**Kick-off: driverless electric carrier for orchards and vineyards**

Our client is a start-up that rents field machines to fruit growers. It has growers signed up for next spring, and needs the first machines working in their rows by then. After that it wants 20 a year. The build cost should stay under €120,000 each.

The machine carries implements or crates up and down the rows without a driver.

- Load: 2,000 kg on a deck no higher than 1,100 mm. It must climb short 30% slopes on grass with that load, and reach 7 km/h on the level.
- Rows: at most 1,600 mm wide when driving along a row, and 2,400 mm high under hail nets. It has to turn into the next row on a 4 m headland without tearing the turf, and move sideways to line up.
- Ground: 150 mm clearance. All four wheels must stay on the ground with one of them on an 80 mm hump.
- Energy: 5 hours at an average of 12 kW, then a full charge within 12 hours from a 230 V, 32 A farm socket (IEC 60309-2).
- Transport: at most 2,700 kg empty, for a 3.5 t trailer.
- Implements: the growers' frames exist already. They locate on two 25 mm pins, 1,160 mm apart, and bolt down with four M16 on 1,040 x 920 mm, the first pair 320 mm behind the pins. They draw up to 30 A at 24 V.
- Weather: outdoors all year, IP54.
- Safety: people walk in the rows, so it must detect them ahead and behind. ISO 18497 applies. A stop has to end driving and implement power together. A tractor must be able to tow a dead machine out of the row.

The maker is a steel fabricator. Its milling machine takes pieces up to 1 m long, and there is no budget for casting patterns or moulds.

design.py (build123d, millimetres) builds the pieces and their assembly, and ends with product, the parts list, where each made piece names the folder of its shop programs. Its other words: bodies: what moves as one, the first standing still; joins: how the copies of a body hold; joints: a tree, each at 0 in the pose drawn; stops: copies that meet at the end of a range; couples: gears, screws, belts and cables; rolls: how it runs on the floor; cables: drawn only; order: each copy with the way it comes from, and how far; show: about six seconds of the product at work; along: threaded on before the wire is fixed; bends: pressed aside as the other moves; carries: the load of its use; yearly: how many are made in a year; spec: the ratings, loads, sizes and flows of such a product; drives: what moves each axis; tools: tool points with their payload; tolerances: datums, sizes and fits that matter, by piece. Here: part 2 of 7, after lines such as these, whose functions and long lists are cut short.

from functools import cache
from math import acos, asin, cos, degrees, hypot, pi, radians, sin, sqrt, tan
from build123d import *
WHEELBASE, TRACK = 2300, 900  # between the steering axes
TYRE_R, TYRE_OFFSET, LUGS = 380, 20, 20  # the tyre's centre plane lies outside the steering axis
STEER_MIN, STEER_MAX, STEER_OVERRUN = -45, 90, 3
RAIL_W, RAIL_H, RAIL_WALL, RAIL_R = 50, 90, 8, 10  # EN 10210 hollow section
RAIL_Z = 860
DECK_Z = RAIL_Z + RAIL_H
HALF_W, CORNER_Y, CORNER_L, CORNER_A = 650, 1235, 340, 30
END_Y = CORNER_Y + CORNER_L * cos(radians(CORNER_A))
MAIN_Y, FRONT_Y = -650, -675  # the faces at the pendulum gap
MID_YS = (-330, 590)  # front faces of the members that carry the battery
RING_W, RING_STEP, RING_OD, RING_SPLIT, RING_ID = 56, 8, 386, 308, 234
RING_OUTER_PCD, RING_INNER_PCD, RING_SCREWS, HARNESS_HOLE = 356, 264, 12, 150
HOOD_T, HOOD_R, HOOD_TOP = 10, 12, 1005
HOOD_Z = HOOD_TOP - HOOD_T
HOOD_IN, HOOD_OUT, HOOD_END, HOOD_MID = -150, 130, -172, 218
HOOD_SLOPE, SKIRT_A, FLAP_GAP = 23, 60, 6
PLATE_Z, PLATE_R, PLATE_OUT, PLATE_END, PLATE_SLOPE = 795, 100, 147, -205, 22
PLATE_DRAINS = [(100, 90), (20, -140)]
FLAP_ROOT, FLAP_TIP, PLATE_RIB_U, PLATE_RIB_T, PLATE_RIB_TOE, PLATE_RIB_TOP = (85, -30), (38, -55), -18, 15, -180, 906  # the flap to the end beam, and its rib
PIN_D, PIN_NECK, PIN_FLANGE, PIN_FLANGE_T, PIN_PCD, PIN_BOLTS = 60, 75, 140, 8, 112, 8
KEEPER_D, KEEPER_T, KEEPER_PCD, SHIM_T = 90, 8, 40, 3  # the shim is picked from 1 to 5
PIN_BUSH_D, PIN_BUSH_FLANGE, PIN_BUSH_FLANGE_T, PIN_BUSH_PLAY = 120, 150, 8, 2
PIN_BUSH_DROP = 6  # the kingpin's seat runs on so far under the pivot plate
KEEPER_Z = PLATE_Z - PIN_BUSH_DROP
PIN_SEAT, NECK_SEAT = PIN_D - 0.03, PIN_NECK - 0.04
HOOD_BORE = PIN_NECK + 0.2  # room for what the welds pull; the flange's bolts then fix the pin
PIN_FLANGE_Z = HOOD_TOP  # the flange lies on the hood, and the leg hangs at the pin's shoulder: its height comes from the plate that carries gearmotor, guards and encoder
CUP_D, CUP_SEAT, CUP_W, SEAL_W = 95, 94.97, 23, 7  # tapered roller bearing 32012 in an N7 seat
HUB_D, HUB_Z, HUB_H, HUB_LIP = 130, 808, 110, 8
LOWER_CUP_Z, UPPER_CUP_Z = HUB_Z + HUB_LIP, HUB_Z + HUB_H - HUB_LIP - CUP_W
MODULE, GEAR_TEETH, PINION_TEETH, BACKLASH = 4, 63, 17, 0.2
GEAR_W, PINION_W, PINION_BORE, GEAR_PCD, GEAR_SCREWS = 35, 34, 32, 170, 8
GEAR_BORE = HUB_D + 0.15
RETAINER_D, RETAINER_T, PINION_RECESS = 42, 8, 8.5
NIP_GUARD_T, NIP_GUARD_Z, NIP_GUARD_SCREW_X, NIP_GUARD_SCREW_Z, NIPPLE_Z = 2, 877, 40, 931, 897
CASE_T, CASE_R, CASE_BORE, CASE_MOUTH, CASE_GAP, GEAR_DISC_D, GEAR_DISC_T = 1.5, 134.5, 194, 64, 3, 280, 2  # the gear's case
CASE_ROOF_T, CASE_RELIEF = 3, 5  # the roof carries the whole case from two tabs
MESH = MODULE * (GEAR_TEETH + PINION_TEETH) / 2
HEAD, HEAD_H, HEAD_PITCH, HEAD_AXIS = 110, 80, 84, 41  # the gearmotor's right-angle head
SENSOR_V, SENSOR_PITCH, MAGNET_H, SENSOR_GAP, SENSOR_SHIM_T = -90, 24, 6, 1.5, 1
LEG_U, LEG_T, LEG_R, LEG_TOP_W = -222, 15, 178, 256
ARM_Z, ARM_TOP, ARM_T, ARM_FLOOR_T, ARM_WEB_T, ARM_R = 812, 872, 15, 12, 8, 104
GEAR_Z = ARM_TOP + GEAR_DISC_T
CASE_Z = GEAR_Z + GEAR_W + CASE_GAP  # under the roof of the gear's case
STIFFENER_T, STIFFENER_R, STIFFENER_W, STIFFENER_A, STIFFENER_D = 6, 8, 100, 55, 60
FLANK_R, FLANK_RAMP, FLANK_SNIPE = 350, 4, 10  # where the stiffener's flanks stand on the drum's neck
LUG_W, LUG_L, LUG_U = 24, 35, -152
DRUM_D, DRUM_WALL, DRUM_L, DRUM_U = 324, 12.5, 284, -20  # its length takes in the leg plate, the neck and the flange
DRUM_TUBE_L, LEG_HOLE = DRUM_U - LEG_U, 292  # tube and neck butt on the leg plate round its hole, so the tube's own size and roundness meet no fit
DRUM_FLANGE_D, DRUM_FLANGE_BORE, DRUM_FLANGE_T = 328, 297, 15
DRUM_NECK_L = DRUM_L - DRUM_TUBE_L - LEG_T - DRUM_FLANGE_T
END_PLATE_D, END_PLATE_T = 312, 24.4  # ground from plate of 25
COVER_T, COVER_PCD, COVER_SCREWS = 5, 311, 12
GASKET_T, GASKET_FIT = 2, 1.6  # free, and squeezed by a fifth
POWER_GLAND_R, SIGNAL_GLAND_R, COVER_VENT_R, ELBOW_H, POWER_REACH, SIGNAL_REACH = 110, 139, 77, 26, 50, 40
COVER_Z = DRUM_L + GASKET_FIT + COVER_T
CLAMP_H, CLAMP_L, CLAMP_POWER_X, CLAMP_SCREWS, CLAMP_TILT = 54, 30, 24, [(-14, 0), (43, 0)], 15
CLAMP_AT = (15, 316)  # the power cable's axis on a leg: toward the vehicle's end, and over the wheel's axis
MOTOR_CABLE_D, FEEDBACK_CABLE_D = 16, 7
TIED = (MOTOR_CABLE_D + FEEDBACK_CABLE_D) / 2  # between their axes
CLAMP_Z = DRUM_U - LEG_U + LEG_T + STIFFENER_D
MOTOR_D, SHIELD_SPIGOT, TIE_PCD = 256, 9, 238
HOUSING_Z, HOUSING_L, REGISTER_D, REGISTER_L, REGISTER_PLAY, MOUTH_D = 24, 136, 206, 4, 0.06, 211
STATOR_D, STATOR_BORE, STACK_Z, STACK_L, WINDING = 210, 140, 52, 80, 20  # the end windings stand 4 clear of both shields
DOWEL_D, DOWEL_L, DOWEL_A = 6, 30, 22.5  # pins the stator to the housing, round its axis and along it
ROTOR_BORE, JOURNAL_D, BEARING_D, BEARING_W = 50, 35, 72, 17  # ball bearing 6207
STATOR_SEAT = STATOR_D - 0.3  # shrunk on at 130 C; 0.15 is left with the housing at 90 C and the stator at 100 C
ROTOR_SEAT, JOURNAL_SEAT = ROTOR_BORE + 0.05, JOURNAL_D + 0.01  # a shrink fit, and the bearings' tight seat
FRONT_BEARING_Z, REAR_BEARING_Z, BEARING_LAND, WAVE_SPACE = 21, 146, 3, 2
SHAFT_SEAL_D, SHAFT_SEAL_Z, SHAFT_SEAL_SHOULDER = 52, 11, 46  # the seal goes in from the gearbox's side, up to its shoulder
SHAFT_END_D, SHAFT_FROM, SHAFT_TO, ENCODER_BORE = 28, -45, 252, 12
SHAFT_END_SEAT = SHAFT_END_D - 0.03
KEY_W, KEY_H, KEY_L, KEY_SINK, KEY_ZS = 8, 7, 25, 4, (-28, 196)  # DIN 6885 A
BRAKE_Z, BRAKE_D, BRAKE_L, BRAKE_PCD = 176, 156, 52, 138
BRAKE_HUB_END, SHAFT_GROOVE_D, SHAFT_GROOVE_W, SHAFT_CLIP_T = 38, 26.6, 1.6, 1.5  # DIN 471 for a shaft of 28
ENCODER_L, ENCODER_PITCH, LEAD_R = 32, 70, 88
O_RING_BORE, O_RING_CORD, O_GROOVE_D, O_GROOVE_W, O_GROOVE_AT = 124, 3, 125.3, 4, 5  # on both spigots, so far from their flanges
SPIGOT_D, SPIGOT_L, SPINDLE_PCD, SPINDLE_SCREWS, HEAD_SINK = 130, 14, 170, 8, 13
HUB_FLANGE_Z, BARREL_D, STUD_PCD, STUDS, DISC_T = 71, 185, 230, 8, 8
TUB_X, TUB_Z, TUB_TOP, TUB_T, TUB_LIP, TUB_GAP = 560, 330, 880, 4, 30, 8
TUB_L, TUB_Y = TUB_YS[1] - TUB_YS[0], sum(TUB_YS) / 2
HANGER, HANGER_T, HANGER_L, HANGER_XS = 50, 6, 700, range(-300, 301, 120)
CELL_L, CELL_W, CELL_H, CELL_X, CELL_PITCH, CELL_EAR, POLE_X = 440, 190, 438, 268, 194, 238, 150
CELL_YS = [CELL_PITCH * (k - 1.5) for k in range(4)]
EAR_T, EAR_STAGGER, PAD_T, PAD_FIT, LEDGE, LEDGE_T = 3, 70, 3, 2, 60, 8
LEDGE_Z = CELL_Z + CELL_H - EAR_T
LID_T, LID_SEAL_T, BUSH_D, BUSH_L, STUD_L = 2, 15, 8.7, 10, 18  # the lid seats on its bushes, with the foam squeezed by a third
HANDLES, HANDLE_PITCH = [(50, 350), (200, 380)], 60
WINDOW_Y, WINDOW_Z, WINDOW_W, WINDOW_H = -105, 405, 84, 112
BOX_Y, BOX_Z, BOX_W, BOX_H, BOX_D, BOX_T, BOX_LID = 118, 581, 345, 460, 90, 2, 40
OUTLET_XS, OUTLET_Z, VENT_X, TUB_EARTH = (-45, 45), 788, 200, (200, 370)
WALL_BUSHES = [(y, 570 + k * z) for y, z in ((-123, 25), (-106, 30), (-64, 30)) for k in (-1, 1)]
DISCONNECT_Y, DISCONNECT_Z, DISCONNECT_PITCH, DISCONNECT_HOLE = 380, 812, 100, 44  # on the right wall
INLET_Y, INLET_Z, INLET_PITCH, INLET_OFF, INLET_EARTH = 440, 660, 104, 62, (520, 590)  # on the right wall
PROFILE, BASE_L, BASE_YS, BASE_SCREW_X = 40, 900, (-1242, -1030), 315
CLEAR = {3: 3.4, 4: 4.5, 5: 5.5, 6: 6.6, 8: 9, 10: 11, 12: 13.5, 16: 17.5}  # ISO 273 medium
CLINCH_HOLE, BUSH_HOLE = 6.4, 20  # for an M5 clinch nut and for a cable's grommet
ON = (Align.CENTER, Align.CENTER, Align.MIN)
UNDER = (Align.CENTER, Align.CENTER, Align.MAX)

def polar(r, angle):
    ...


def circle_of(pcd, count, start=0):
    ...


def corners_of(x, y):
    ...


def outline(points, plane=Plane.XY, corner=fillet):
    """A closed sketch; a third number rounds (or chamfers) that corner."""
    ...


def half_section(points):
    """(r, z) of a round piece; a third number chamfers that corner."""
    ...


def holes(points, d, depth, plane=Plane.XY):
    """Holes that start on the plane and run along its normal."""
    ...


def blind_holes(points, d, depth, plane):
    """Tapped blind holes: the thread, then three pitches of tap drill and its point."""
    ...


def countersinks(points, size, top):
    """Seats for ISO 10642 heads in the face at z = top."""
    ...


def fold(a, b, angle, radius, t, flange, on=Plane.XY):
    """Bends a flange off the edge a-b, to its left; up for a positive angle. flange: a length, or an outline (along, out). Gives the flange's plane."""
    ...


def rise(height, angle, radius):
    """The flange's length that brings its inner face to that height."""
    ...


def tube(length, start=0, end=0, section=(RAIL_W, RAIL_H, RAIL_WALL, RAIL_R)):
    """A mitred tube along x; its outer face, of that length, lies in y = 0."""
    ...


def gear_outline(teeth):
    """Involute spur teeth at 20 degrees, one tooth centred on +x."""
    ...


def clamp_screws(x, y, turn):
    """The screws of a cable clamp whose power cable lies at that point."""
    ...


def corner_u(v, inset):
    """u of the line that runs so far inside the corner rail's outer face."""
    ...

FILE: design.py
def hood(hand, member_y, carries_mast):
    """The upper pivot plate, with four flaps welded to the frame."""
    inset, a = HALF_W - TRACK / 2 - HOOD_OUT, radians(HOOD_SLOPE)
    nose = (corner_u(HOOD_END, inset), HOOD_END)
    knee = (HOOD_OUT, HOOD_END + (HOOD_OUT - nose[0]) / tan(radians(CORNER_A)))
    du, dv = polar(FLAP_GAP, 90 - CORNER_A)
    skirt = rise(HOOD_Z - DECK_Z, SKIRT_A, HOOD_R)
    end_v = WHEELBASE / 2 - END_Y + RAIL_W
    end, mid = ((run - (HOOD_R + HOOD_T) * sin(a)) / cos(a) for run in (HOOD_END - end_v, WHEELBASE / 2 - member_y - HOOD_MID))
    end_w, mid_w = nose[0] - FLAP_GAP - HOOD_IN, HOOD_OUT - FLAP_GAP - HOOD_IN
    with BuildPart() as part:
        extrude(outline([(HOOD_IN, HOOD_END), nose, knee, (HOOD_OUT, HOOD_MID), (HOOD_IN, HOOD_MID)]), HOOD_T)
        fold((HOOD_OUT, HOOD_MID - FLAP_GAP), (HOOD_OUT, knee[1] + FLAP_GAP), -SKIRT_A, HOOD_R, HOOD_T, skirt)
        fold((knee[0] - du, knee[1] - dv), (nose[0] + du, nose[1] + dv), -SKIRT_A, HOOD_R, HOOD_T, skirt)
        fold((HOOD_IN + end_w, HOOD_END), (HOOD_IN, HOOD_END), -HOOD_SLOPE, HOOD_R, HOOD_T,
             [(0, 0), (end_w, 0), (end_w, end), (HOOD_IN + end_w - corner_u(end_v, RAIL_W + 4), end)])
        fold((HOOD_IN, HOOD_MID), (HOOD_IN + mid_w, HOOD_MID), -HOOD_SLOPE, HOOD_R, HOOD_T, [(0, 0), (mid_w, 0), (mid_w - mid / 2, mid), (0, mid)])
        holes([(0, 0)], HOOD_BORE, HOOD_T)
        holes(circle_of(PIN_PCD, PIN_BOLTS, 22.5), 10, HOOD_T)
        countersinks([(u, MESH + v) for u, v in corners_of(HEAD_PITCH, HEAD_PITCH)], 10, HOOD_T)
        countersinks([(k * SENSOR_PITCH / 2, SENSOR_V) for k in (-1, 1)], 5, HOOD_T)
        if carries_mast:
            holes([(BASE_SCREW_X - TRACK / 2, y + WHEELBASE / 2) for y in BASE_YS], 8, HOOD_T)
        if hand < 0:
            mirror(about=Plane.XZ, mode=Mode.REPLACE)
    return part.part


def make_front_left_hood():
    return hood(1, RAIL_W - FRONT_Y, True)


def make_front_right_hood():
    return hood(-1, RAIL_W - FRONT_Y, True)


def make_rear_left_hood():
    return hood(-1, MID_YS[1] + RAIL_W, False)


def make_rear_right_hood():
    return hood(1, MID_YS[1] + RAIL_W, False)


def stop_shoulder(steer, side):
    """The edge that the leg's lug meets at that steering angle: its inner and outer end."""
    way, across = Vector(*polar(1, 180 - steer)), Vector(*polar(side * LUG_W / 2, 90 - steer))
    return [tuple(way * r + across)[:2] for r in (sqrt(PLATE_R ** 2 - LUG_W ** 2 / 4), 3 - LUG_U)]


def pivot_plate(hand):
    """The lower pivot plate; its two shoulders stop the steering."""
    near, far = stop_shoulder(STEER_MAX + STEER_OVERRUN, 1), stop_shoulder(STEER_MIN - STEER_OVERRUN, -1)
    lift, side, end = RAIL_Z - PLATE_Z - HOOD_T, (150, -70), FLAP_ROOT
    skirt, flap = rise(lift, SKIRT_A, HOOD_R), rise(lift, PLATE_SLOPE, HOOD_R)
    run = side[0] - side[1]
    with BuildPart() as part:
        with BuildSketch():
            with BuildLine():
                Polyline(*near, (PLATE_OUT, side[0]), (PLATE_OUT, side[1]), (end[0], PLATE_END), (end[1], PLATE_END), *far[::-1])
                ThreePointArc(far[0], (-PLATE_R, 0), near[0])
            make_face()
        extrude(amount=HOOD_T, dir=(0, 0, 1))
        fold((PLATE_OUT, side[0]), (PLATE_OUT, side[1]), SKIRT_A, HOOD_R, HOOD_T, [(0, 0), (run, 0), (run + 14, skirt), (-190, skirt), (-160, 6), (-6, 6)])
        fold((end[0], PLATE_END), (end[1], PLATE_END), PLATE_SLOPE, HOOD_R, HOOD_T,
             [(0, 0), (end[0] - end[1], 0), (end[0] - end[1], flap / 2, 60), (end[0] - FLAP_TIP[1], flap), (end[0] - FLAP_TIP[0], flap)])
        holes([(0, 0)], PIN_BUSH_D + 2 * PIN_BUSH_PLAY, HOOD_T)
        holes(PLATE_DRAINS, CLEAR[6], HOOD_T)
        if hand < 0:
            mirror(about=Plane.XZ, mode=Mode.REPLACE)
    return part.part


def make_pivot_plate():
    return pivot_plate(1)


def make_mirrored_pivot_plate():
    return pivot_plate(-1)


def make_pivot_rib():
    """Stands on a pivot plate's flap, across its bend and up the end beam, and leads braking and drive forces straight to the beam; x is v, y up"""
    top, beam = PLATE_Z + HOOD_T, WHEELBASE / 2 - END_Y + RAIL_W
    knee = PLATE_END - HOOD_R * tan(radians(PLATE_SLOPE / 2))
    with BuildPart() as part:
        extrude(outline([(PLATE_RIB_TOE, top), (knee, top, HOOD_R), (beam, top + (knee - beam) * tan(radians(PLATE_SLOPE))), (beam, PLATE_RIB_TOP), (beam + 20, PLATE_RIB_TOP, 10),
                         (beam + 80, top + 57, 40), (PLATE_END, top + 13, 40), (PLATE_RIB_TOE, top + 4)]), PLATE_RIB_T)
    return part.part


def make_kingpin_bush():
    """The kingpin's lower seat. It floats in the pivot plate, and is welded last of all, on a mandrel through the hood's bore; z = 0 is the plate's underside"""
    bore, recess = PIN_D / 2, KEEPER_D / 2 + 1
    with BuildPart() as part:
        revolve(half_section([(recess, -PIN_BUSH_FLANGE_T, 0.5), (PIN_BUSH_FLANGE / 2, -PIN_BUSH_FLANGE_T, 1), (PIN_BUSH_FLANGE / 2, 0), (PIN_BUSH_D / 2, 0), (PIN_BUSH_D / 2, HOOD_T, 1),
                              (bore, HOOD_T, 1), (bore, -PIN_BUSH_DROP), (recess, -PIN_BUSH_DROP)]), Axis.Z)
    return part.part


def make_slewing_outer_ring():
    with BuildPart() as part:
        revolve(half_section([(RING_SPLIT / 2 + 0.3, 0), (RING_OD / 2, 0, 0.5), (RING_OD / 2, RING_W - RING_STEP, 2), (RING_SPLIT / 2 + 0.3, RING_W - RING_STEP)]), Axis.Z)
        holes(circle_of(RING_OUTER_PCD, RING_SCREWS, 15), 12, 26)
    return part.part


def make_slewing_inner_ring():
    with BuildPart() as part:
        revolve(half_section([(RING_ID / 2, RING_STEP, 2), (RING_SPLIT / 2, RING_STEP), (RING_SPLIT / 2, RING_W), (RING_ID / 2, RING_W, 0.5)]), Axis.Z)
        holes(circle_of(RING_INNER_PCD, RING_SCREWS), 12, -26, Plane.XY.offset(RING_W))
    return part.part


# ======== Legs

LEG_TOP = ARM_TOP - ARM_T
LEG_BACK = LEG_U - LEG_T
WEB_ROOT, WEB_TIP = (LEG_U, LEG_TOP_W / 2 - 24), (-12, HUB_D / 2 + 1)  # the outer face of an arm web


def make_leg_plate():
    """The origin lies on the wheel's axis."""
    top = LEG_TOP - TYRE_R
    with BuildPart() as part:
        with BuildSketch():
            Circle(LEG_R)
            Polygon((-LEG_TOP_W / 2, top), polar(LEG_R, 174), polar(LEG_R, 6), (LEG_TOP_W / 2, top), align=None)
            Circle(LEG_HOLE / 2, mode=Mode.SUBTRACT)
        extrude(amount=LEG_T)
    return part.part


def make_leg_stiffener():
    """Closes a box with the leg plate; the origin lies on the wheel's axis, in the outer face."""
    x, top, r = STIFFENER_W / 2, LEG_TOP - TYRE_R, DRUM_FLANGE_D / 2 + 0.2
    foot, a = sqrt(r * r - x * x), radians(STIFFENER_A)
    flank = rise(STIFFENER_D - STIFFENER_T, STIFFENER_A, STIFFENER_R)
    marks = FLANK_RAMP, (FLANK_RAMP + flank - FLANK_SNIPE) / 2, flank - FLANK_SNIPE, flank
    near, middle, far, corner = (sqrt((DRUM_D / 2) ** 2 - (x + STIFFENER_R * sin(a) + v * cos(a)) ** 2) for v in marks)
    # A flank's foot follows the neck, and the crown's weld runs on along it, down to the root; its sniped corner clears the neck's own weld and drains the box
    side = [(top, 0), (foot, 0), (near, marks[0]), (2 * middle - (near + far) / 2, marks[1], FLANK_R), (far, marks[2]), (corner + FLANK_SNIPE, flank), (top, flank)]
    with BuildPart() as part:
        with BuildSketch():
            Polygon((-x, foot), (x, foot), (x, top), (-x, top), align=None)
            Circle(r, mode=Mode.SUBTRACT)
        extrude(amount=STIFFENER_T)
        fold((-x, foot), (-x, top), STIFFENER_A, STIFFENER_R, STIFFENER_T, [(y - foot, *rest) for y, *rest in side])
        fold((x, top), (x, foot), STIFFENER_A, STIFFENER_R, STIFFENER_T, [(top - y, *rest) for y, *rest in side])
        for hand in (-1, 1):  # for the cable clamp of a left or a right loop
            holes(clamp_screws(hand * CLAMP_AT[0], CLAMP_AT[1], 90 + hand * CLAMP_TILT), 6, STIFFENER_T)
    return part.part


def make_cable_clamp():
    """Grips a motor's two cables at each end of their loop, so that steering never pulls on a plug or gland"""
    with BuildPart() as part:  # its two halves are drawn as one block
        extrude(outline([(-21, 0), (50, 0), (50, CLAMP_H, 2), (-21, CLAMP_H, 2)], Plane.XZ), CLAMP_L / 2, both=True)
        for x, d in ((0, FEEDBACK_CABLE_D), (CLAMP_POWER_X, MOTOR_CABLE_D)):
            holes([(x, COVER_Z + ELBOW_H - CLAMP_Z)], d, CLAMP_L, Plane.XZ.offset(-CLAMP_L / 2))
        holes(CLAMP_SCREWS, CLEAR[6], CLAMP_H)
    return part.part


def make_loop_tie():
    """Holds the grey cable to the orange one, which runs along z."""
    with BuildPart() as part:
        for grow, mode in ((1.2, Mode.ADD), (0, Mode.SUBTRACT)):
            with BuildSketch():
                with Locations((TIED / 2 - (MOTOR_CABLE_D - FEEDBACK_CABLE_D) / 4, 0)):
                    SlotOverall(2 * (TIED + grow), MOTOR_CABLE_D + 2 * grow)
                if grow:
                    with Locations((-MOTOR_CABLE_D / 2 - 2.5, 0)):
                        Rectangle(5, 7)
            extrude(amount=2.4, both=True, mode=mode)
    return part.part


def make_arm_top():
    back, w = LEG_BACK - STIFFENER_D - 6, LEG_TOP_W / 2
    with BuildPart() as part:
        with BuildSketch():
            Circle(ARM_R)
            Polygon(polar(ARM_R, 84), (LEG_BACK - 6, w), (back, 65), (back, -65), (LEG_BACK - 6, -w), polar(ARM_R, -84), align=None)
            Circle(HUB_D / 2 + 0.2, mode=Mode.SUBTRACT)
        extrude(amount=ARM_T)
        holes(circle_of(GEAR_PCD, GEAR_SCREWS, 22.5), 10, ARM_T)
    return part.part


def make_arm_floor():
    r, w = HUB_D / 2 + 15, LEG_TOP_W / 2 - 12
    with BuildPart() as part:
        with BuildSketch():
            Circle(r)
            Polygon(polar(r, 81), (LEG_U, w), (LEG_U, -w), polar(r, -81), align=None)
            Circle(HUB_D / 2 + 0.2, mode=Mode.SUBTRACT)
        extrude(amount=ARM_FLOOR_T)
    return part.part


def make_arm_web():
    with BuildPart() as part:
        Box(hypot(WEB_TIP[0] - WEB_ROOT[0], WEB_TIP[1] - WEB_ROOT[1]) - 14, LEG_TOP - ARM_Z - ARM_FLOOR_T, ARM_WEB_T, align=Align.MIN)
    return part.part


def make_stop_lug():
    with BuildPart() as part:
        Box(LUG_L, LUG_W, ARM_T, align=(Align.MIN, Align.CENTER, Align.MIN))
    return part.part


def make_leg_hub():
    r, seat, land, deep = HUB_D / 2, CUP_SEAT / 2, CUP_D / 2 - 5, HUB_LIP + CUP_W
    with BuildPart() as part:
        revolve(half_section([(seat, 0, 1), (r, 0, 1), (r, HUB_H, 1), (seat, HUB_H, 1), (seat, HUB_H - deep), (land, HUB_H - deep), (land, deep), (seat, deep)]), Axis.Z)
    return part.part


def drum_tube(length):
    with BuildPart() as part:
        Cylinder(DRUM_D / 2, length, align=ON)
        Hole(DRUM_D / 2 - DRUM_WALL)
    return part.part


def make_drum():
    """A mandrel through the leg plate's hole and the end plate's bore sets the wheel's axis while it is welded."""
    return drum_tube(DRUM_TUBE_L)


def make_drum_neck():
    return drum_tube(DRUM_NECK_L)


def make_drum_flange():
    """Carries the cover's threads and its gasket."""
    with BuildPart() as part:
        Cylinder(DRUM_FLANGE_D / 2, DRUM_FLANGE_T, align=ON)
        Hole(DRUM_FLANGE_BORE / 2)
        blind_holes(circle_of(COVER_PCD, COVER_SCREWS, 15), 6, 9, Plane((0, 0, DRUM_FLANGE_T), (1, 0, 0), (0, 0, -1)))
    return part.part


def make_drum_end_plate():
    with BuildPart() as part:
        Cylinder(END_PLATE_D / 2, END_PLATE_T, align=ON)
        revolve(half_section([(0, 0), (SPIGOT_D / 2 + 1, 0), (SPIGOT_D / 2, 1), (SPIGOT_D / 2, END_PLATE_T - 1), (SPIGOT_D / 2 + 1, END_PLATE_T), (0, END_PLATE_T)]),
                Axis.Z, mode=Mode.SUBTRACT)
        holes(circle_of(SPINDLE_PCD, SPINDLE_SCREWS, 22.5), 20, -HEAD_SINK, Plane.XY.offset(END_PLATE_T))
        holes(circle_of(SPINDLE_PCD, SPINDLE_SCREWS, 22.5), CLEAR[12], END_PLATE_T)
        holes(circle_of(TIE_PCD, 4, 45), 8, END_PLATE_T)
    return part.part


def make_motor_cover():
    with BuildPart() as part:
        Cylinder(DRUM_FLANGE_D / 2, COVER_T, align=ON)
        holes(circle_of(COVER_PCD, COVER_SCREWS, 15), CLEAR[6], COVER_T)
        holes([(0, POWER_GLAND_R)], 25.4, COVER_T)
        holes([(0, SIGNAL_GLAND_R)], 12.4, COVER_T)
        holes([(0, COVER_VENT_R)], 12, COVER_T)  # M12 x 1.5
    return part.part


def make_cover_gasket():
    with BuildPart() as part:
        Cylinder(DRUM_FLANGE_D / 2 - 1, GASKET_T, align=ON)
        Hole(DRUM_FLANGE_BORE / 2)
        holes(circle_of(COVER_PCD, COVER_SCREWS, 15), CLEAR[6], GASKET_T)
    return part.part


def elbow(thread, d, high, reach, flange=0):
    """An angled plug on its bulkhead socket, which goes through a plain hole and is held by a lock nut; its cable leaves toward +x."""
    with BuildPart() as part:
        Cylinder(thread / 2, 12, align=UNDER)
        with BuildSketch():
            if flange:
                RectangleRounded(flange, flange, 3)
            else:
                RegularPolygon(d / 2 + 1, 6, major_radius=False)
        extrude(amount=5)
        Cylinder(d / 2, high + d / 2, align=ON)
        with BuildSketch(Plane.YZ):
            with Locations((0, high)):
                Circle(d / 2 - 1)
        extrude(amount=reach)
    return part.part


def make_power_elbow():
    return elbow(25, 30, ELBOW_H, POWER_REACH, 36)


def make_signal_elbow():
    return elbow(12, 14, ELBOW_H, SIGNAL_REACH)


def make_cover_vent():
    """M12 x 1.5."""
    with BuildPart() as part:
        revolve(half_section([(0, -8), (6, -8), (6, 0), (8.5, 0), (8.5, 6, 1.5), (0, 6)]), Axis.Z)
    return part.part


# ======== Steering

def make_kingpin():
    """z counts from the floor."""
    shoulder, foot, top = UPPER_CUP_Z + CUP_W, KEEPER_Z + SHIM_T, PIN_FLANGE_Z + PIN_FLANGE_T
    seat, neck, flange = PIN_SEAT / 2, NECK_SEAT / 2, PIN_FLANGE / 2
    with BuildPart() as part:
        revolve(half_section([(0, foot), (seat, foot, 2), (seat, shoulder), (neck, shoulder, 1), (neck, PIN_FLANGE_Z), (flange, PIN_FLANGE_Z), (flange, top, 1), (0, top)]), Axis.Z)
        holes(circle_of(PIN_PCD, PIN_BOLTS, 22.5), CLEAR[10], PIN_FLANGE_T, Plane.XY.offset(PIN_FLANGE_Z))
        blind_holes(circle_of(KEEPER_PCD, 3), 10, 20, Plane.XY.offset(foot))
    return part.part


def make_kingpin_shim():
    """Between the lower bush and the seal ring. Its thickness is picked on fitting, and takes up all that welding has left between hood and pivot plate"""
    with BuildPart() as part:
        Cylinder(PIN_NECK / 2 + 4, SHIM_T, align=ON)
        Hole(PIN_D / 2 + 0.4)
    return part.part


def make_keeper():
    with BuildPart() as part:
        Cylinder(KEEPER_D / 2, KEEPER_T, align=ON)
        countersinks(circle_of(KEEPER_PCD, 3), 10, KEEPER_T)
    return part.part


def make_seal_ring():
    """Carries the lower cone; the lower seal runs on it, and keeps it in the hub while the leg goes in"""
    bore, r, length = PIN_D / 2 + 0.1, NECK_SEAT / 2, LOWER_CUP_Z - PLATE_Z - HOOD_T - SHIM_T
    with BuildPart() as part:
        revolve(half_section([(bore, 0, 0.5), (r, 0, 0.5), (r, length, 1), (bore, length, 1)]), Axis.Z)
    return part.part


def make_bearing_sleeve():
    """Faced to the measured length on fitting, it sets the preload between the cones; its collar centres it in the hub until the kingpin is in"""
    bore, r, collar, length = PIN_D / 2 + 0.1, PIN_D / 2 + 5, CUP_D / 2 - 5.4, UPPER_CUP_Z - LOWER_CUP_Z - CUP_W
    with BuildPart() as part:
        revolve(half_section([(bore, 0, 1), (r, 0, 0.5), (r, length / 2 - 6), (collar, length / 2 - 6, 0.5), (collar, length / 2 + 6, 0.5), (r, length / 2 + 6),
                              (r, length, 0.5), (bore, length, 1)]), Axis.Z)
    return part.part


def make_bearing_cup():
    """32012, the wide mouth at z = 0."""
    with BuildPart() as part:
        revolve(half_section([(44.6, 0), (CUP_D / 2, 0), (CUP_D / 2, CUP_W, 1), (40.1, CUP_W)]), Axis.Z)
    return part.part


def make_bearing_cone():
    with BuildPart() as part:
        revolve(half_section([(PIN_D / 2, 0, 1), (44.5, 0), (40, CUP_W), (PIN_D / 2, CUP_W)]), Axis.Z)
    return part.part


def make_steering_gear():
    with BuildPart() as part:
        extrude(gear_outline(GEAR_TEETH), GEAR_W, dir=(0, 0, 1))
        bore = GEAR_BORE / 2
        revolve(half_section([(0, 0), (bore + 6, 0), (bore, 6), (bore, GEAR_W), (0, GEAR_W)]), Axis.Z, mode=Mode.SUBTRACT)  # the chamfer clears the weld
        holes(circle_of(GEAR_PCD, GEAR_SCREWS, 22.5), CLEAR[10], GEAR_W)
    return part.part


def make_pinion():
    bore, recess = PINION_BORE / 2 - 0.015, RETAINER_D / 2 + 1
    with BuildPart() as part:
        extrude(gear_outline(PINION_TEETH), PINION_W, dir=(0, 0, 1))
        revolve(outline([(0, 0), (recess, 0), (recess, PINION_RECESS, 0.4), (bore, PINION_RECESS), (bore, PINION_W - 1), (bore + 1, PINION_W), (0, PINION_W)], Plane.XZ),
                Axis.Z, mode=Mode.SUBTRACT)
        with BuildSketch():  # DIN 6885 keyway
            RectangleRounded(PINION_BORE / 2 + 3.3, 10, 0.6, align=(Align.MIN, Align.CENTER))
        extrude(amount=PINION_W, mode=Mode.SUBTRACT)
    return part.part


def make_pinion_retainer():
    """Holds the pinion up against its shaft's shoulder"""
    with BuildPart() as part:
        Cylinder(RETAINER_D / 2, RETAINER_T, align=ON)
        countersinks([(0, 0)], 8, RETAINER_T)
    return part.part


def make_nip_guard():
    """Shuts the pinion in under the gearmotor's head, and holds its grease; y runs up, z toward the kingpin"""
    t, back = NIP_GUARD_T, MESH + HEAD / 2 - NIP_GUARD_T
    x, wing, top = HEAD / 2 - 2 * t, HOOD_Z - HEAD_H - 0.5 - NIP_GUARD_Z, NIP_GUARD_SCREW_Z - NIP_GUARD_Z + 10
    side, clear = back - sqrt((CASE_R + 1) ** 2 - (x + t) ** 2), CASE_R + 2
    corner = sqrt(clear ** 2 - x ** 2)
    with BuildPart() as part:
        extrude(outline([(-x, 2 * t), (x, 2 * t), (x, wing), (x - 2, wing + 4), (x - 2, top, 5), (2 - x, top, 5), (2 - x, wing + 4), (-x, wing)]), t)
        foot, run = 2 * t + 1, 2 * x - 2
        flank = [(0, 0), (wing - foot, 0), (wing - foot, side), (t + 0.3 - foot, side), (t + 0.3 - foot, 3)]
        fold((-x, foot), (-x, wing), 90, t, t, flank)
        fold((x, wing), (x, foot), 90, t, t, [(wing - foot - u, v) for u, v in flank])
        fold((x - 1, 2 * t), (1 - x, 2 * t), 90, t, t, [(0, 0), (run, 0), (run + 4, 4), (run + 4, back - corner), (run / 2, back - clear ** 2 / corner, 120), (-4, back - corner), (-4, 4)])
        holes([(k * NIP_GUARD_SCREW_X, NIP_GUARD_SCREW_Z - NIP_GUARD_Z) for k in (-1, 1)], CLEAR[5], t)
        holes([(0, NIPPLE_Z - NIP_GUARD_Z)], 6, t)
    return part.part


def make_gear_disc():
    """Turns with the gear, and is the floor of its case"""
    with BuildPart() as part:
        Cylinder(GEAR_DISC_D / 2, GEAR_DISC_T, align=ON)
        Hole(HUB_D / 2 + 8)
        holes(circle_of(GEAR_PCD, GEAR_SCREWS, 22.5), CLEAR[10], GEAR_DISC_T)
    return part.part


def make_gear_case_roof():
    """Covers the gear's teeth, and is open toward the pinion at +y, where two tabs hang it on the gearmotor's head"""
    t, x = CASE_ROOF_T, CASE_MOUTH / 2
    root, screw = MESH - HEAD / 2 - 2 * t, NIP_GUARD_SCREW_Z - CASE_Z - 2 * t
    wide = HEAD / 2 - x
    with BuildPart() as part:
        with BuildSketch():
            Circle(CASE_R)
            Circle(CASE_BORE / 2, mode=Mode.SUBTRACT)
            Rectangle(CASE_MOUTH, CASE_R + 1, align=(Align.CENTER, Align.MIN), mode=Mode.SUBTRACT)
            with Locations((0, root)):  # the head covers the teeth here
                Rectangle(HEAD + 2 * CASE_RELIEF, CASE_R, align=(Align.CENTER, Align.MIN), mode=Mode.SUBTRACT)
                with GridLocations(HEAD + CASE_RELIEF, 1, 2, 1):  # bend reliefs
                    Circle(CASE_RELIEF / 2, mode=Mode.SUBTRACT)
        extrude(amount=t)
        for side, start in ((1, x), (-1, -x - wide)):
            plane = fold((start, root), (start + wide, root), 90, t, t, [(0, 0), (wide, 0), (wide, screw + 8, 4), (0, screw + 8, 4)])
            holes([(side * NIP_GUARD_SCREW_X - start, screw)], CLEAR[5], t, plane)
    return part.part


CASE_SKIRT_A = 2 * (180 - degrees(asin(CASE_MOUTH / 2 / (CASE_R - CASE_T))))


def make_gear_case_skirt():
    """Rolled round the gear; x runs up, and the roll starts at y = 0"""
    high = CASE_Z - GEAR_Z - CASE_GAP
    with BuildPart() as part:
        with BuildSketch(Plane.XZ):
            Rectangle(high, CASE_T, align=Align.MIN)
        revolve(axis=Axis((0, 0, CASE_R), (1, 0, 0)), revolution_arc=CASE_SKIRT_A)
    return part.part


HEAD_SIDE_HOLES = [(k * NIP_GUARD_SCREW_X, NIP_GUARD_SCREW_Z - HOOD_Z) for k in (-1, 1)]


def make_steering_gearmotor():
    """Right-angle head, planetary stage, servo motor, brake and encoder cap; it hangs from z = 0"""
    axis = Plane((-HEAD / 2, 0, -HEAD_AXIS), (0, 1, 0), (-1, 0, 0))
    with BuildPart() as part:
        with BuildSketch():
            RectangleRounded(HEAD, HEAD, 10)
        extrude(amount=-HEAD_H)
        with BuildSketch(axis):
            Circle(38)
        extrude(amount=70)
        with BuildSketch(axis.offset(70)):
            RectangleRounded(80, 80, 12)
        extrude(amount=120)
        with BuildSketch(axis.offset(190)):
            Circle(36)
        extrude(amount=35)
        holes([(0, 0)], 50.2, 50, Plane.XY.offset(-HEAD_H))
        holes(corners_of(HEAD_PITCH, HEAD_PITCH), 10, -20)
        for side in (-1, 1):
            holes(HEAD_SIDE_HOLES, 5, -side * 13, Plane.XZ.offset(side * HEAD / 2))
    return part.part


GEARMOTOR_PLUG_U, GEARMOTOR_PLUG_H, GEARMOTOR_PLUG_L = -150, 24, 62


def make_gearmotor_plug():
    """The motor's angled M23 socket, ordered on the side toward the vehicle's middle, with its plug; the cable leaves toward +x"""
    with BuildPart() as part:
        Box(28, 28, 4, align=ON)
        Cylinder(11, GEARMOTOR_PLUG_H + 11, align=ON)
        for d, start, end in ((20, 0, 20), (27, 20, 42), (22, 42, GEARMOTOR_PLUG_L)):
            with BuildSketch(Plane.YZ.offset(start)):
                with Locations((0, GEARMOTOR_PLUG_H)):
                    Circle(d / 2)
            extrude(amount=end - start)
    return part.part


def make_gearmotor_shaft():
    """z = 0 is the pinion's underside."""
    r, end = PINION_BORE / 2, PINION_RECESS + 0.5
    with BuildPart() as part:
        revolve(half_section([(0, end), (r, end, 0.5), (r, PINION_W), (25, PINION_W), (25, PINION_W + 50.9), (0, PINION_W + 50.9)]), Axis.Z)
        extrude(outline([(0, -5), (r + 3, -5, 0.5), (r + 3, 5, 0.5), (0, 5)], Plane.XY.offset(end + 0.5), chamfer), 30)  # the key
        holes([(0, 0)], 8, 19, Plane.XY.offset(end))
    return part.part


def make_angle_sensor():
    """Hangs from z = 0, with its nose over the magnet ring at +y"""
    drop = HOOD_Z - SENSOR_SHIM_T - HUB_Z - HUB_H - MAGNET_H - SENSOR_GAP
    with BuildPart() as part:
        extrude(outline([(-10, 0), (-10, -drop), (42, -drop), (42, 18 - drop), (10, 24 - drop), (10, 0)], Plane.YZ), 20, both=True)
        holes([(k * SENSOR_PITCH / 2, 0) for k in (-1, 1)], 5, -14)
    return part.part


def make_encoder_shim():
    """Picked on fitting, to set the head's gap"""
    with BuildPart() as part:
        with BuildSketch():
            RectangleRounded(40, 20, 2)
        extrude(amount=SENSOR_SHIM_T)
        holes(circle_of(SENSOR_PITCH, 2), CLEAR[5], SENSOR_SHIM_T)
    return part.part


# ======== Wheel motor, gearbox and wheel

TIE_HOLES, THROUGH_HOLES = circle_of(TIE_PCD, 4, 45), circle_of(TIE_PCD, 4)  # the first hold the motor in the drum, the second hold it together


def sealed_spigot(length):
    """The outline of a spigot that hangs from z = 0, with its O-ring's groove."""
    r, low, high = (SPIGOT_D - REGISTER_PLAY) / 2, -O_GROOVE_AT - O_GROOVE_W / 2, -O_GROOVE_AT + O_GROOVE_W / 2
    return [(r, -length, 0.5), (r, low), (O_GROOVE_D / 2, low), (O_GROOVE_D / 2, high), (r, high), (r, 0)]


def make_front_shield():
    r, register, face, mouth = MOTOR_D / 2, (REGISTER_D - REGISTER_PLAY) / 2, HOUSING_Z + REGISTER_L, FRONT_BEARING_Z + BEARING_W + BEARING_LAND
    lip = SHAFT_SEAL_Z + SEAL_W
    with BuildPart() as part:
        revolve(half_section([(56, -SHIELD_SPIGOT), *sealed_spigot(SHIELD_SPIGOT), (r, 0, 0.5), (r, HOUSING_Z), (register, HOUSING_Z), (register, face, 0.5), (45, face), (45, mouth),
                              (BEARING_D / 2, mouth, 1), (BEARING_D / 2, FRONT_BEARING_Z), (SHAFT_SEAL_SHOULDER / 2, FRONT_BEARING_Z), (SHAFT_SEAL_SHOULDER / 2, lip),
                              (SHAFT_SEAL_D / 2, lip), (SHAFT_SEAL_D / 2, SHAFT_SEAL_Z - 1, 1), (56, SHAFT_SEAL_Z - 1)]), Axis.Z)
        holes(TIE_HOLES, CLEAR[8], HOUSING_Z)
        holes(THROUGH_HOLES, 8, HOUSING_Z)
    return part.part

def make_rear_shield():
    r, register, seat = MOTOR_D / 2, (MOUTH_D - REGISTER_PLAY) / 2, HOUSING_Z + HOUSING_L
    face, floor, mouth = seat - REGISTER_L, REAR_BEARING_Z + BEARING_W + WAVE_SPACE, REAR_BEARING_Z - BEARING_LAND
    with BuildPart() as part:
        revolve(half_section([(BEARING_D / 2, mouth, 1), (45, mouth), (45, face), (register, face, 0.5), (register, seat), (r, seat), (r, BRAKE_Z, 0.5),
                              (22, BRAKE_Z), (22, floor), (BEARING_D / 2, floor)]), Axis.Z)
        back = Plane.XY.offset(BRAKE_Z)
        holes(TIE_HOLES + THROUGH_HOLES, CLEAR[8], seat - BRAKE_Z, back)
        holes(circle_of(BRAKE_PCD, 3, 30), 8, face - BRAKE_Z, back)
        holes([(0, LEAD_R)], 20, face - BRAKE_Z, back)
    return part.part


DOWEL_PLANE = Plane((*polar(MOTOR_D / 2, DOWEL_A), STACK_Z + STACK_L / 2), (0, 0, 1), (*polar(-1, DOWEL_A), 0))


def make_motor_housing():
    """Its thick aluminium wall leads the stator's heat to the end plate, and from there to gearbox, drum and leg."""
    r, seat, mouth, end, stack = MOTOR_D / 2, STATOR_SEAT / 2, MOUTH_D / 2, HOUSING_Z + HOUSING_L, STACK_Z + STACK_L
    with BuildPart() as part:
        revolve(half_section([(REGISTER_D / 2, HOUSING_Z, 0.5), (r, HOUSING_Z, 0.5), (r, end, 0.5), (mouth, end, 0.5), (mouth, stack + 5), (seat, stack + 1),
                              (seat, STACK_Z), (REGISTER_D / 2, STACK_Z)]), Axis.Z)
        holes(TIE_HOLES + THROUGH_HOLES, CLEAR[8], HOUSING_L, Plane.XY.offset(HOUSING_Z))
        holes([(0, 0)], DOWEL_D, DOWEL_L, DOWEL_PLANE)
    return part.part


def make_stator():
    r, bore, end = STATOR_D / 2, STATOR_BORE / 2, STACK_Z + STACK_L
    with BuildPart() as part:
        revolve(outline([(bore, STACK_Z), (bore + 4, STACK_Z), (bore + 4, STACK_Z - WINDING, 8), (r - 6, STACK_Z - WINDING, 8), (r - 6, STACK_Z), (r, STACK_Z, 0.8),
                         (r, end), (r - 6, end), (r - 6, end + WINDING, 8), (bore + 4, end + WINDING, 8), (bore + 4, end), (bore, end)], Plane.XZ), Axis.Z)
        holes([(0, 0)], DOWEL_D, DOWEL_L + 1, DOWEL_PLANE)  # reamed into its back through the housing, after shrinking
    return part.part


def make_rotor_shaft():
    end, journal, seat = SHAFT_END_SEAT / 2, JOURNAL_SEAT / 2, ROTOR_SEAT / 2
    front, stack, brake, clip = FRONT_BEARING_Z + BEARING_W, STACK_Z + STACK_L, BRAKE_Z + BRAKE_L - 4, BRAKE_Z + BRAKE_HUB_END
    groove = [(end, clip), (SHAFT_GROOVE_D / 2, clip), (SHAFT_GROOVE_D / 2, clip + SHAFT_GROOVE_W), (end, clip + SHAFT_GROOVE_W)]
    with BuildPart() as part:
        revolve(half_section([(0, SHAFT_FROM), (end, SHAFT_FROM, 1), (end, SPIGOT_L - END_PLATE_T), (journal, SPIGOT_L - END_PLATE_T, 1), (journal, front), (22, front), (22, STACK_Z), (seat, STACK_Z, 1), (seat, stack),
                              (29, stack), (29, REAR_BEARING_Z - 3), (22, REAR_BEARING_Z - 3), (22, REAR_BEARING_Z), (journal, REAR_BEARING_Z), (journal, BRAKE_Z + 2, 1), (end, BRAKE_Z + 2),
                              *groove, (end, brake, 1), (ENCODER_BORE / 2 - 0.01, brake), (ENCODER_BORE / 2 - 0.01, SHAFT_TO, 0.5), (0, SHAFT_TO)]), Axis.Z)
        blind_holes([(0, 0)], 4, 11, Plane((0, 0, SHAFT_TO), (1, 0, 0), (0, 0, -1)))
        with BuildSketch(Plane.YZ.offset(SHAFT_END_D / 2 - KEY_SINK)):
            with Locations(*[(0, z) for z in KEY_ZS]):
                SlotOverall(KEY_L, KEY_W, rotation=90)
        extrude(amount=KEY_SINK, mode=Mode.SUBTRACT)
    return part.part


def keyed_bore(length, plane):
    """The bore and DIN 6885 keyway for a motor shaft's end."""
    with BuildSketch(plane, mode=Mode.PRIVATE) as sketch:
        Circle(SHAFT_END_D / 2)
        Rectangle(SHAFT_END_D / 2 + 3.3, KEY_W, align=(Align.MIN, Align.CENTER))
    extrude(sketch.sketch, length, mode=Mode.SUBTRACT)


def make_brake():
    r = BRAKE_D / 2
    with BuildPart() as part:
        revolve(half_section([(22, 0), (r, 0), (r, BRAKE_L, 2), (22, BRAKE_L), (22, 34), (58, 34), (58, 6), (22, 6)]), Axis.Z)
        holes(circle_of(BRAKE_PCD, 3, 30), CLEAR[8], BRAKE_L)
        holes(circle_of(ENCODER_PITCH, 2), 4, -12, Plane.XY.offset(BRAKE_L))
        with BuildSketch(Plane.XY.offset(BRAKE_L)):  # two screws draw the armature back, so that a dead vehicle can be towed
            with Locations(*circle_of(116, 2)):
                RegularPolygon(6.5, 6, major_radius=False)
        extrude(amount=12)
    return part.part


def make_brake_disc():
    with BuildPart() as part:
        revolve(half_section([(0, 2), (21.5, 2), (21.5, 6.3), (57, 6.3), (57, 16), (21.5, 16), (21.5, BRAKE_HUB_END), (0, BRAKE_HUB_END)]), Axis.Z)
        keyed_bore(40, Plane.XY)
    return part.part


def make_encoder():
    with BuildPart() as part:
        revolve(half_section([(10.1, 0), (40, 0), (40, 3), (29, 3), (29, ENCODER_L, 2), (10.1, ENCODER_L)]), Axis.Z)
        holes(circle_of(ENCODER_PITCH, 2), CLEAR[4], 3)
    return part.part


def make_encoder_hub():
    """A blind hollow shaft; z = 0 is the motor shaft's end."""
    with BuildPart() as part:
        revolve(half_section([(ENCODER_BORE / 2, -23), (10, -23), (10, 3), (CLEAR[4] / 2, 3), (CLEAR[4] / 2, 0), (ENCODER_BORE / 2, 0)]), Axis.Z)
    return part.part


def make_gearbox_spindle():
    """The fixed part of the planetary wheel gearbox; z runs outboard from the drum's end plate."""
    with BuildPart() as part:
        revolve(half_section([(21.2, -SPIGOT_L), *sealed_spigot(SPIGOT_L), (105, 0), (105, 28), (55, 28), (55, 120), (21.2, 120)]), Axis.Z)
        holes(circle_of(SPINDLE_PCD, SPINDLE_SCREWS, 22.5), 12, 24)
    return part.part


def make_gearbox_hub():
    r, flange = BARREL_D / 2, HUB_FLANGE_Z
    with BuildPart() as part:
        revolve(half_section([(55.2, 28.5), (105, 28.5), (105, flange - 16), (135, flange - 16), (135, flange), (r, flange), (r, 190, 3), (82, 190), (82, 187), (79, 187), (79, 194, 2), (0, 194),
                              (0, 150), (21.2, 150), (21.2, 120.5), (55.2, 120.5)]), Axis.Z)
        with Locations(*[(x, y, flange) for x, y in circle_of(STUD_PCD, STUDS)]):
            Cylinder(8, 30, align=ON)
        with BuildSketch(Plane.XY.offset(194)):  # the oil plugs
            with Locations(*circle_of(124, 2, 135)):
                RegularPolygon(5, 6)
        extrude(amount=-5, mode=Mode.SUBTRACT)
    return part.part


def make_gearbox_sun():
    with BuildPart() as part:
        with Locations((0, 0, -SPIGOT_L)):
            Cylinder(21, 149.5 + SPIGOT_L, align=ON)
        keyed_bore(38, Plane.XY.offset(-SPIGOT_L))
    return part.part


def make_rim():
    """13 x 15 rim with a welded disc; z runs outboard from the tyre's centre plane."""
    disc = HUB_FLANGE_Z + DRUM_U + END_PLATE_T - TYRE_OFFSET
    tyre_side = [(208, -183), (208, -172), (201, -165), (190, -165), (190, -130), (182, -120), (182, 10), (168, 25), (168, 105), (190, 130), (190, 165), (201, 165), (208, 172), (208, 183)]
    air_side = [(202, 183), (202, 171, 6), (185, 171, 6), (185, 132, 10), (163, 107, 10), (163, 23), (177, 8), (177, -122), (185, -132), (185, -171, 6), (202, -171, 6), (202, -183)]
    with BuildPart() as part:
        revolve(outline(tyre_side + air_side, Plane.XZ), Axis.Z)
        revolve(outline([(BARREL_D / 2 + 0.25, disc), (146, disc, 12), (165, disc + 22), (165, disc + 34), (142, disc + DISC_T, 8), (BARREL_D / 2 + 0.25, disc + DISC_T)], Plane.XZ), Axis.Z)
        holes(circle_of(STUD_PCD, STUDS), CLEAR[16], DISC_T, Plane.XY.offset(disc))
        with Locations(Plane((0, 172, 115), z_dir=(0, -0.5, 1))):  # the valve
            Cylinder(4.5, 48, align=ON)
    return part.part


def make_tyre():
    """31x15.50-15 traction tyre about z; each lug's nose leads toward +y."""
    bead = [(212, 180), (208, 172), (201, 165), (190, 165), (190, 142)]
    with BuildPart() as lug:
        with BuildSketch(Plane.YZ.offset(270)):
            with BuildLine():
                front = ThreePointArc((82, -8), (2, 100), (-50, 200))
                back = ThreePointArc((64, -28), (-29, 100), (-88, 200))
                Line(front @ 0, back @ 0)
                Line(front @ 1, back @ 1)
            make_face()
        extrude(amount=TYRE_R - 260, dir=(1, 0, 0))
        with BuildSketch(Plane.XZ.rotated((0, 0, -45))):
            with BuildLine():
                crown = ThreePointArc((TYRE_R - 34, -170), (TYRE_R, 0), (TYRE_R - 34, 170))
                Polyline(crown @ 1, (322, 188), (284, 186), (284, 178), (326, 130), (343, 0), (326, -130), crown @ 0)
            make_face()
        revolve(axis=Axis.Z, revolution_arc=90, mode=Mode.INTERSECT)
    with BuildPart() as part:
        with BuildSketch(Plane.XZ):
            with BuildLine():
                ThreePointArc((333, -134), (TYRE_R - 27, 0), (333, 134))
                ThreePointArc((319, -124), (TYRE_R - 42, 0), (319, 124))
                for side in (-1, 1):
                    Polyline(*[(r, side * z) for r, z in bead])
                    for arc in ([bead[0], (246, 191), (280, 189)], [(280, 189), (313, 169), (333, 134)], [bead[-1], (258, 176), (319, 124)]):
                        ThreePointArc(*[(r, side * z) for r, z in arc])
            make_face()
        revolve(axis=Axis.Z)
        pair = [lug.part, lug.part.mirror(Plane.XY)]
        add([pair[k % 2].rotate(Axis.Z, 180 * k / LUGS - 10, transform=True) for k in range(2 * LUGS)])
    return part.part


# ======== Battery and side boxes

BOX_STUDS, BOX_UNIT_STUDS, BOX_EARTH_STUD = corners_of(BOX_W - 50, BOX_H - 50), corners_of(200, 300), (138, -160)
ALL_BOX_STUDS = [*BOX_STUDS, BOX_EARTH_STUD, *BOX_UNIT_STUDS]
WINDOW_STUDS = corners_of(WINDOW_W + 20, WINDOW_H - 50)
LIP_MIDDLE = TUB_LIP / 2 + TUB_T
LID_SCREWS = [*[(k * (TUB_X - LIP_MIDDLE), n * (TUB_L / 2 - LIP_MIDDLE) / 3) for k in (-1, 1) for n in (-3, -1, 1, 3)],
              *[(x, k * (TUB_L / 2 - LIP_MIDDLE)) for k in (-1, 1) for x in (-270, 0, 270)]]
CELL_SCREWS = [(k * CELL_EAR, k * EAR_STAGGER) for k in (-1, 1)]
MANAGER_SCREWS = [(0, k * 100) for k in (-1, 1)]
PACK_SWITCH, PACK_SWITCH_Y, PACK_SWITCH_PITCH, PACK_SWITCH_RISE = (140, 150, 70), -275, 180, 12  # on the module beam, from the tub's middle
MAIN_FUSE_Y, PART_PITCH = CELL_YS[3], 110
PACK_SCREWS = [(0, y + k * pitch / 2) for y, pitch in ((PACK_SWITCH_Y, PACK_SWITCH_PITCH), (MAIN_FUSE_Y, PART_PITCH)) for k in (-1, 1)]
RIGHT_WALL_STUDS = [*[(y + k * pitch / 2, z) for y, z, pitch in ((DISCONNECT_Y, DISCONNECT_Z, DISCONNECT_PITCH), (INLET_Y, INLET_Z, INLET_PITCH)) for k in (-1, 1)], INLET_EARTH]


def make_tub():
    """Floor and side walls of the energy module; the origin lies under its middle. All that it carries sits on clinched studs, so no open hole passes its skin."""
    t, y = TUB_T, TUB_L / 2
    x, wall = TUB_X - 2 * t, TUB_TOP - TUB_Z - 4 * t
    with BuildPart() as part:
        extrude(outline([(-x, -y), (x, -y), (x, y), (-x, y)]), t)
        for side in (1, -1):
            plane = fold((side * x, side * y), (side * x, -side * y), 90, t, t, wall)
            fold((0, wall), (TUB_L, wall), 90, t, t, TUB_LIP - 2 * t, plane)
        with BuildSketch(Plane.YZ.offset(TUB_X - t)):
            with Locations((WINDOW_Y - TUB_Y, WINDOW_Z - TUB_Z)):
                RectangleRounded(WINDOW_W, WINDOW_H - 20, 8)
        extrude(amount=t, mode=Mode.SUBTRACT)
        holes([(WINDOW_Y - TUB_Y + u, WINDOW_Z - TUB_Z + v) for u, v in WINDOW_STUDS], 6, TUB_X, Plane.YZ)
        for side in (1, -1):
            holes([(BOX_Y - TUB_Y + side * u, BOX_Z - TUB_Z + v) for u, v in ALL_BOX_STUDS], 6, side * TUB_X, Plane.YZ)
        holes([(y - TUB_Y, z - TUB_Z) for y, z in WALL_BUSHES], CLINCH_HOLE, TUB_X, Plane.YZ)
        holes([(y - TUB_Y, z - TUB_Z) for y, z in RIGHT_WALL_STUDS], 6, -TUB_X, Plane.YZ)
        holes([(DISCONNECT_Y - TUB_Y, DISCONNECT_Z - TUB_Z)], DISCONNECT_HOLE, -TUB_X, Plane.YZ)
        holes(LID_SCREWS[:8], BUSH_D, -t, Plane.XY.offset(TUB_TOP - TUB_Z))
    return part.part


def tub_end(outlets):
    """z = 0 is the outer face, and the lip bends inward."""
    t = TUB_T
    x, top, lip = TUB_X - t, TUB_TOP - TUB_Z - t, TUB_X - TUB_LIP - 0.5
    side = [(x, t, 5), (x, top, 5), (lip + t, top), (lip + t, top - 2 * t), (lip, top - 2 * t), (lip, top - t)]
    with BuildPart() as part:
        extrude(outline(side + [(-u, *rest) for u, *rest in side[::-1]]), t)
        fold((-lip, top - t), (lip, top - t), 90, t, t, TUB_LIP - 2 * t)
        holes([(u, LIP_MIDDLE) for u, _ in LID_SCREWS[8:11]], BUSH_D, t, Plane.XZ.offset(-top - t))
        if outlets:
            holes([TUB_EARTH], 6, t)
            holes([(u, OUTLET_Z - TUB_Z) for u in (*OUTLET_XS, VENT_X)], 25, t)  # M25 x 1.5
            holes([(0, OUTLET_Z - TUB_Z)], 12.4, t)
    return part.part


def make_tub_front():
    return tub_end(True)


def make_tub_back():
    return tub_end(False)


def make_tub_spine():
    """Hangs the floor from the module beam"""
    with BuildPart() as part:
        Box(TUB_L - 2 * TUB_T, LEDGE_Z - RAIL_W - TUB_Z - TUB_T, TUB_T, align=(Align.CENTER, Align.MIN, Align.MIN))
    return part.part


def make_module_pad():
    """Takes up the error between the floor and the seats of the modules' ears"""
    with BuildPart() as part:
        with BuildSketch():
            RectangleRounded(CELL_L, 4 * CELL_PITCH, 10)
        extrude(amount=PAD_T)
    return part.part


def make_lid_bush():
    """Clinched into the tub's lip from below"""
    with BuildPart() as part:
        Cylinder(BUSH_D / 2, TUB_T + BUSH_L, align=ON)
        holes([(0, 0)], 6, -BUSH_L, Plane.XY.offset(TUB_T + BUSH_L))
    return part.part


def make_wall_bush():
    """A spare fixing point, M5 and closed behind; its body lies on z = 0."""
    with BuildPart() as part:
        revolve(half_section([(2.5, -3), (CLINCH_HOLE / 2, -3), (CLINCH_HOLE / 2, 0), (4.8, 0), (4.8, 9, 1), (0, 9), (0, 7), (2.5, 7)]), Axis.Z)
    return part.part


def make_battery_vent():
    """M25 x 1.5"""
    with BuildPart() as part:
        revolve(half_section([(0, -9), (12.5, -9), (12.5, 0), (17, 0), (17, 12, 3), (0, 12)]), Axis.Z)
    return part.part


def angle_bar(length, leg, t):
    extrude(outline([(0, 0), (leg, 0), (leg, t), (t, t), (t, leg), (0, leg)], Plane.YZ), length / 2, both=True)


def make_hanger():
    with BuildPart() as part:
        angle_bar(HANGER_L, HANGER, HANGER_T)
        holes([(x, TUB_GAP + RAIL_W / 2) for x in HANGER_XS], CLEAR[8], HANGER_T)
    return part.part


def make_module_ledge():
    """An angle on a side wall that takes the modules' ears"""
    with BuildPart() as part:
        angle_bar(TUB_L - 2 * TUB_T - 20, LEDGE, LEDGE_T)
        holes([(-y - EAR_STAGGER, TUB_X - TUB_T - CELL_X - CELL_EAR) for y in CELL_YS], 8, LEDGE_T)
    return part.part


def make_module_beam():
    """The tube between the two rows of modules"""
    length = TUB_L - 2 * TUB_T
    with BuildPart() as part:
        tube(length, section=(RAIL_H, RAIL_W, RAIL_WALL, RAIL_R))
        top = Plane.XY.offset(RAIL_W)
        holes([(length / 2 + y - k * EAR_STAGGER, 45 - k * (CELL_X - CELL_EAR)) for y in CELL_YS for k in (-1, 1)], 8, -RAIL_WALL, top)
        holes([(length / 2 + y, 45) for _, y in MANAGER_SCREWS + PACK_SCREWS], 5, -RAIL_WALL, top)
    return part.part


def make_battery_lid():
    with BuildPart() as part:
        with BuildSketch():
            RectangleRounded(2 * TUB_X - 8, TUB_L, 10)
        extrude(amount=LID_T)
        holes(LID_SCREWS, CLEAR[6], LID_T)
        holes([(x + k * HANDLE_PITCH / 2, y) for x, y in HANDLES for k in (-1, 1)], CLEAR[5], LID_T)
    return part.part


def make_lid_gasket():
    """Lies on the tub's lips"""
    with BuildPart() as part:
        with BuildSketch():
            RectangleRounded(2 * TUB_X - 4 * TUB_T, TUB_L - 4 * TUB_T, 6)
            RectangleRounded(2 * (TUB_X - TUB_LIP), TUB_L - 2 * TUB_LIP, 6, mode=Mode.SUBTRACT)
        extrude(amount=LID_SEAL_T)
        holes(LID_SCREWS, 11, LID_SEAL_T)
    return part.part


def make_lid_handle():
    x = HANDLE_PITCH / 2
    with BuildPart() as part:
        extrude(outline([(-x - 6, 0), (6 - x, 0), (6 - x, 18, 4), (x - 6, 18, 4), (x - 6, 0), (x + 6, 0), (x + 6, 27, 8), (-x - 6, 27, 8)], Plane.XZ), 7, both=True)
        holes(circle_of(HANDLE_PITCH, 2), 5, 12)
    return part.part


def make_battery_module():
    with BuildPart() as part:
        Box(CELL_L, CELL_W, CELL_H, align=ON)
        with Locations((0, 0, CELL_H)):
            Box(2 * CELL_EAR + 22, CELL_W, EAR_T, align=UNDER)
            with Locations((-POLE_X, 0), (POLE_X, 0)):  # the two poles
                Cylinder(14, 26, align=ON)
            Box(60, 24, 10, align=ON)  # the monitor's plug
        holes(CELL_SCREWS, CLEAR[8], CELL_H)
    return part.part


def make_battery_manager():
    with BuildPart() as part:
        Box(32, 220, 3, align=ON)
        Box(32, 170, 70, align=ON)
        holes(MANAGER_SCREWS, CLEAR[5], 3)
    return part.part
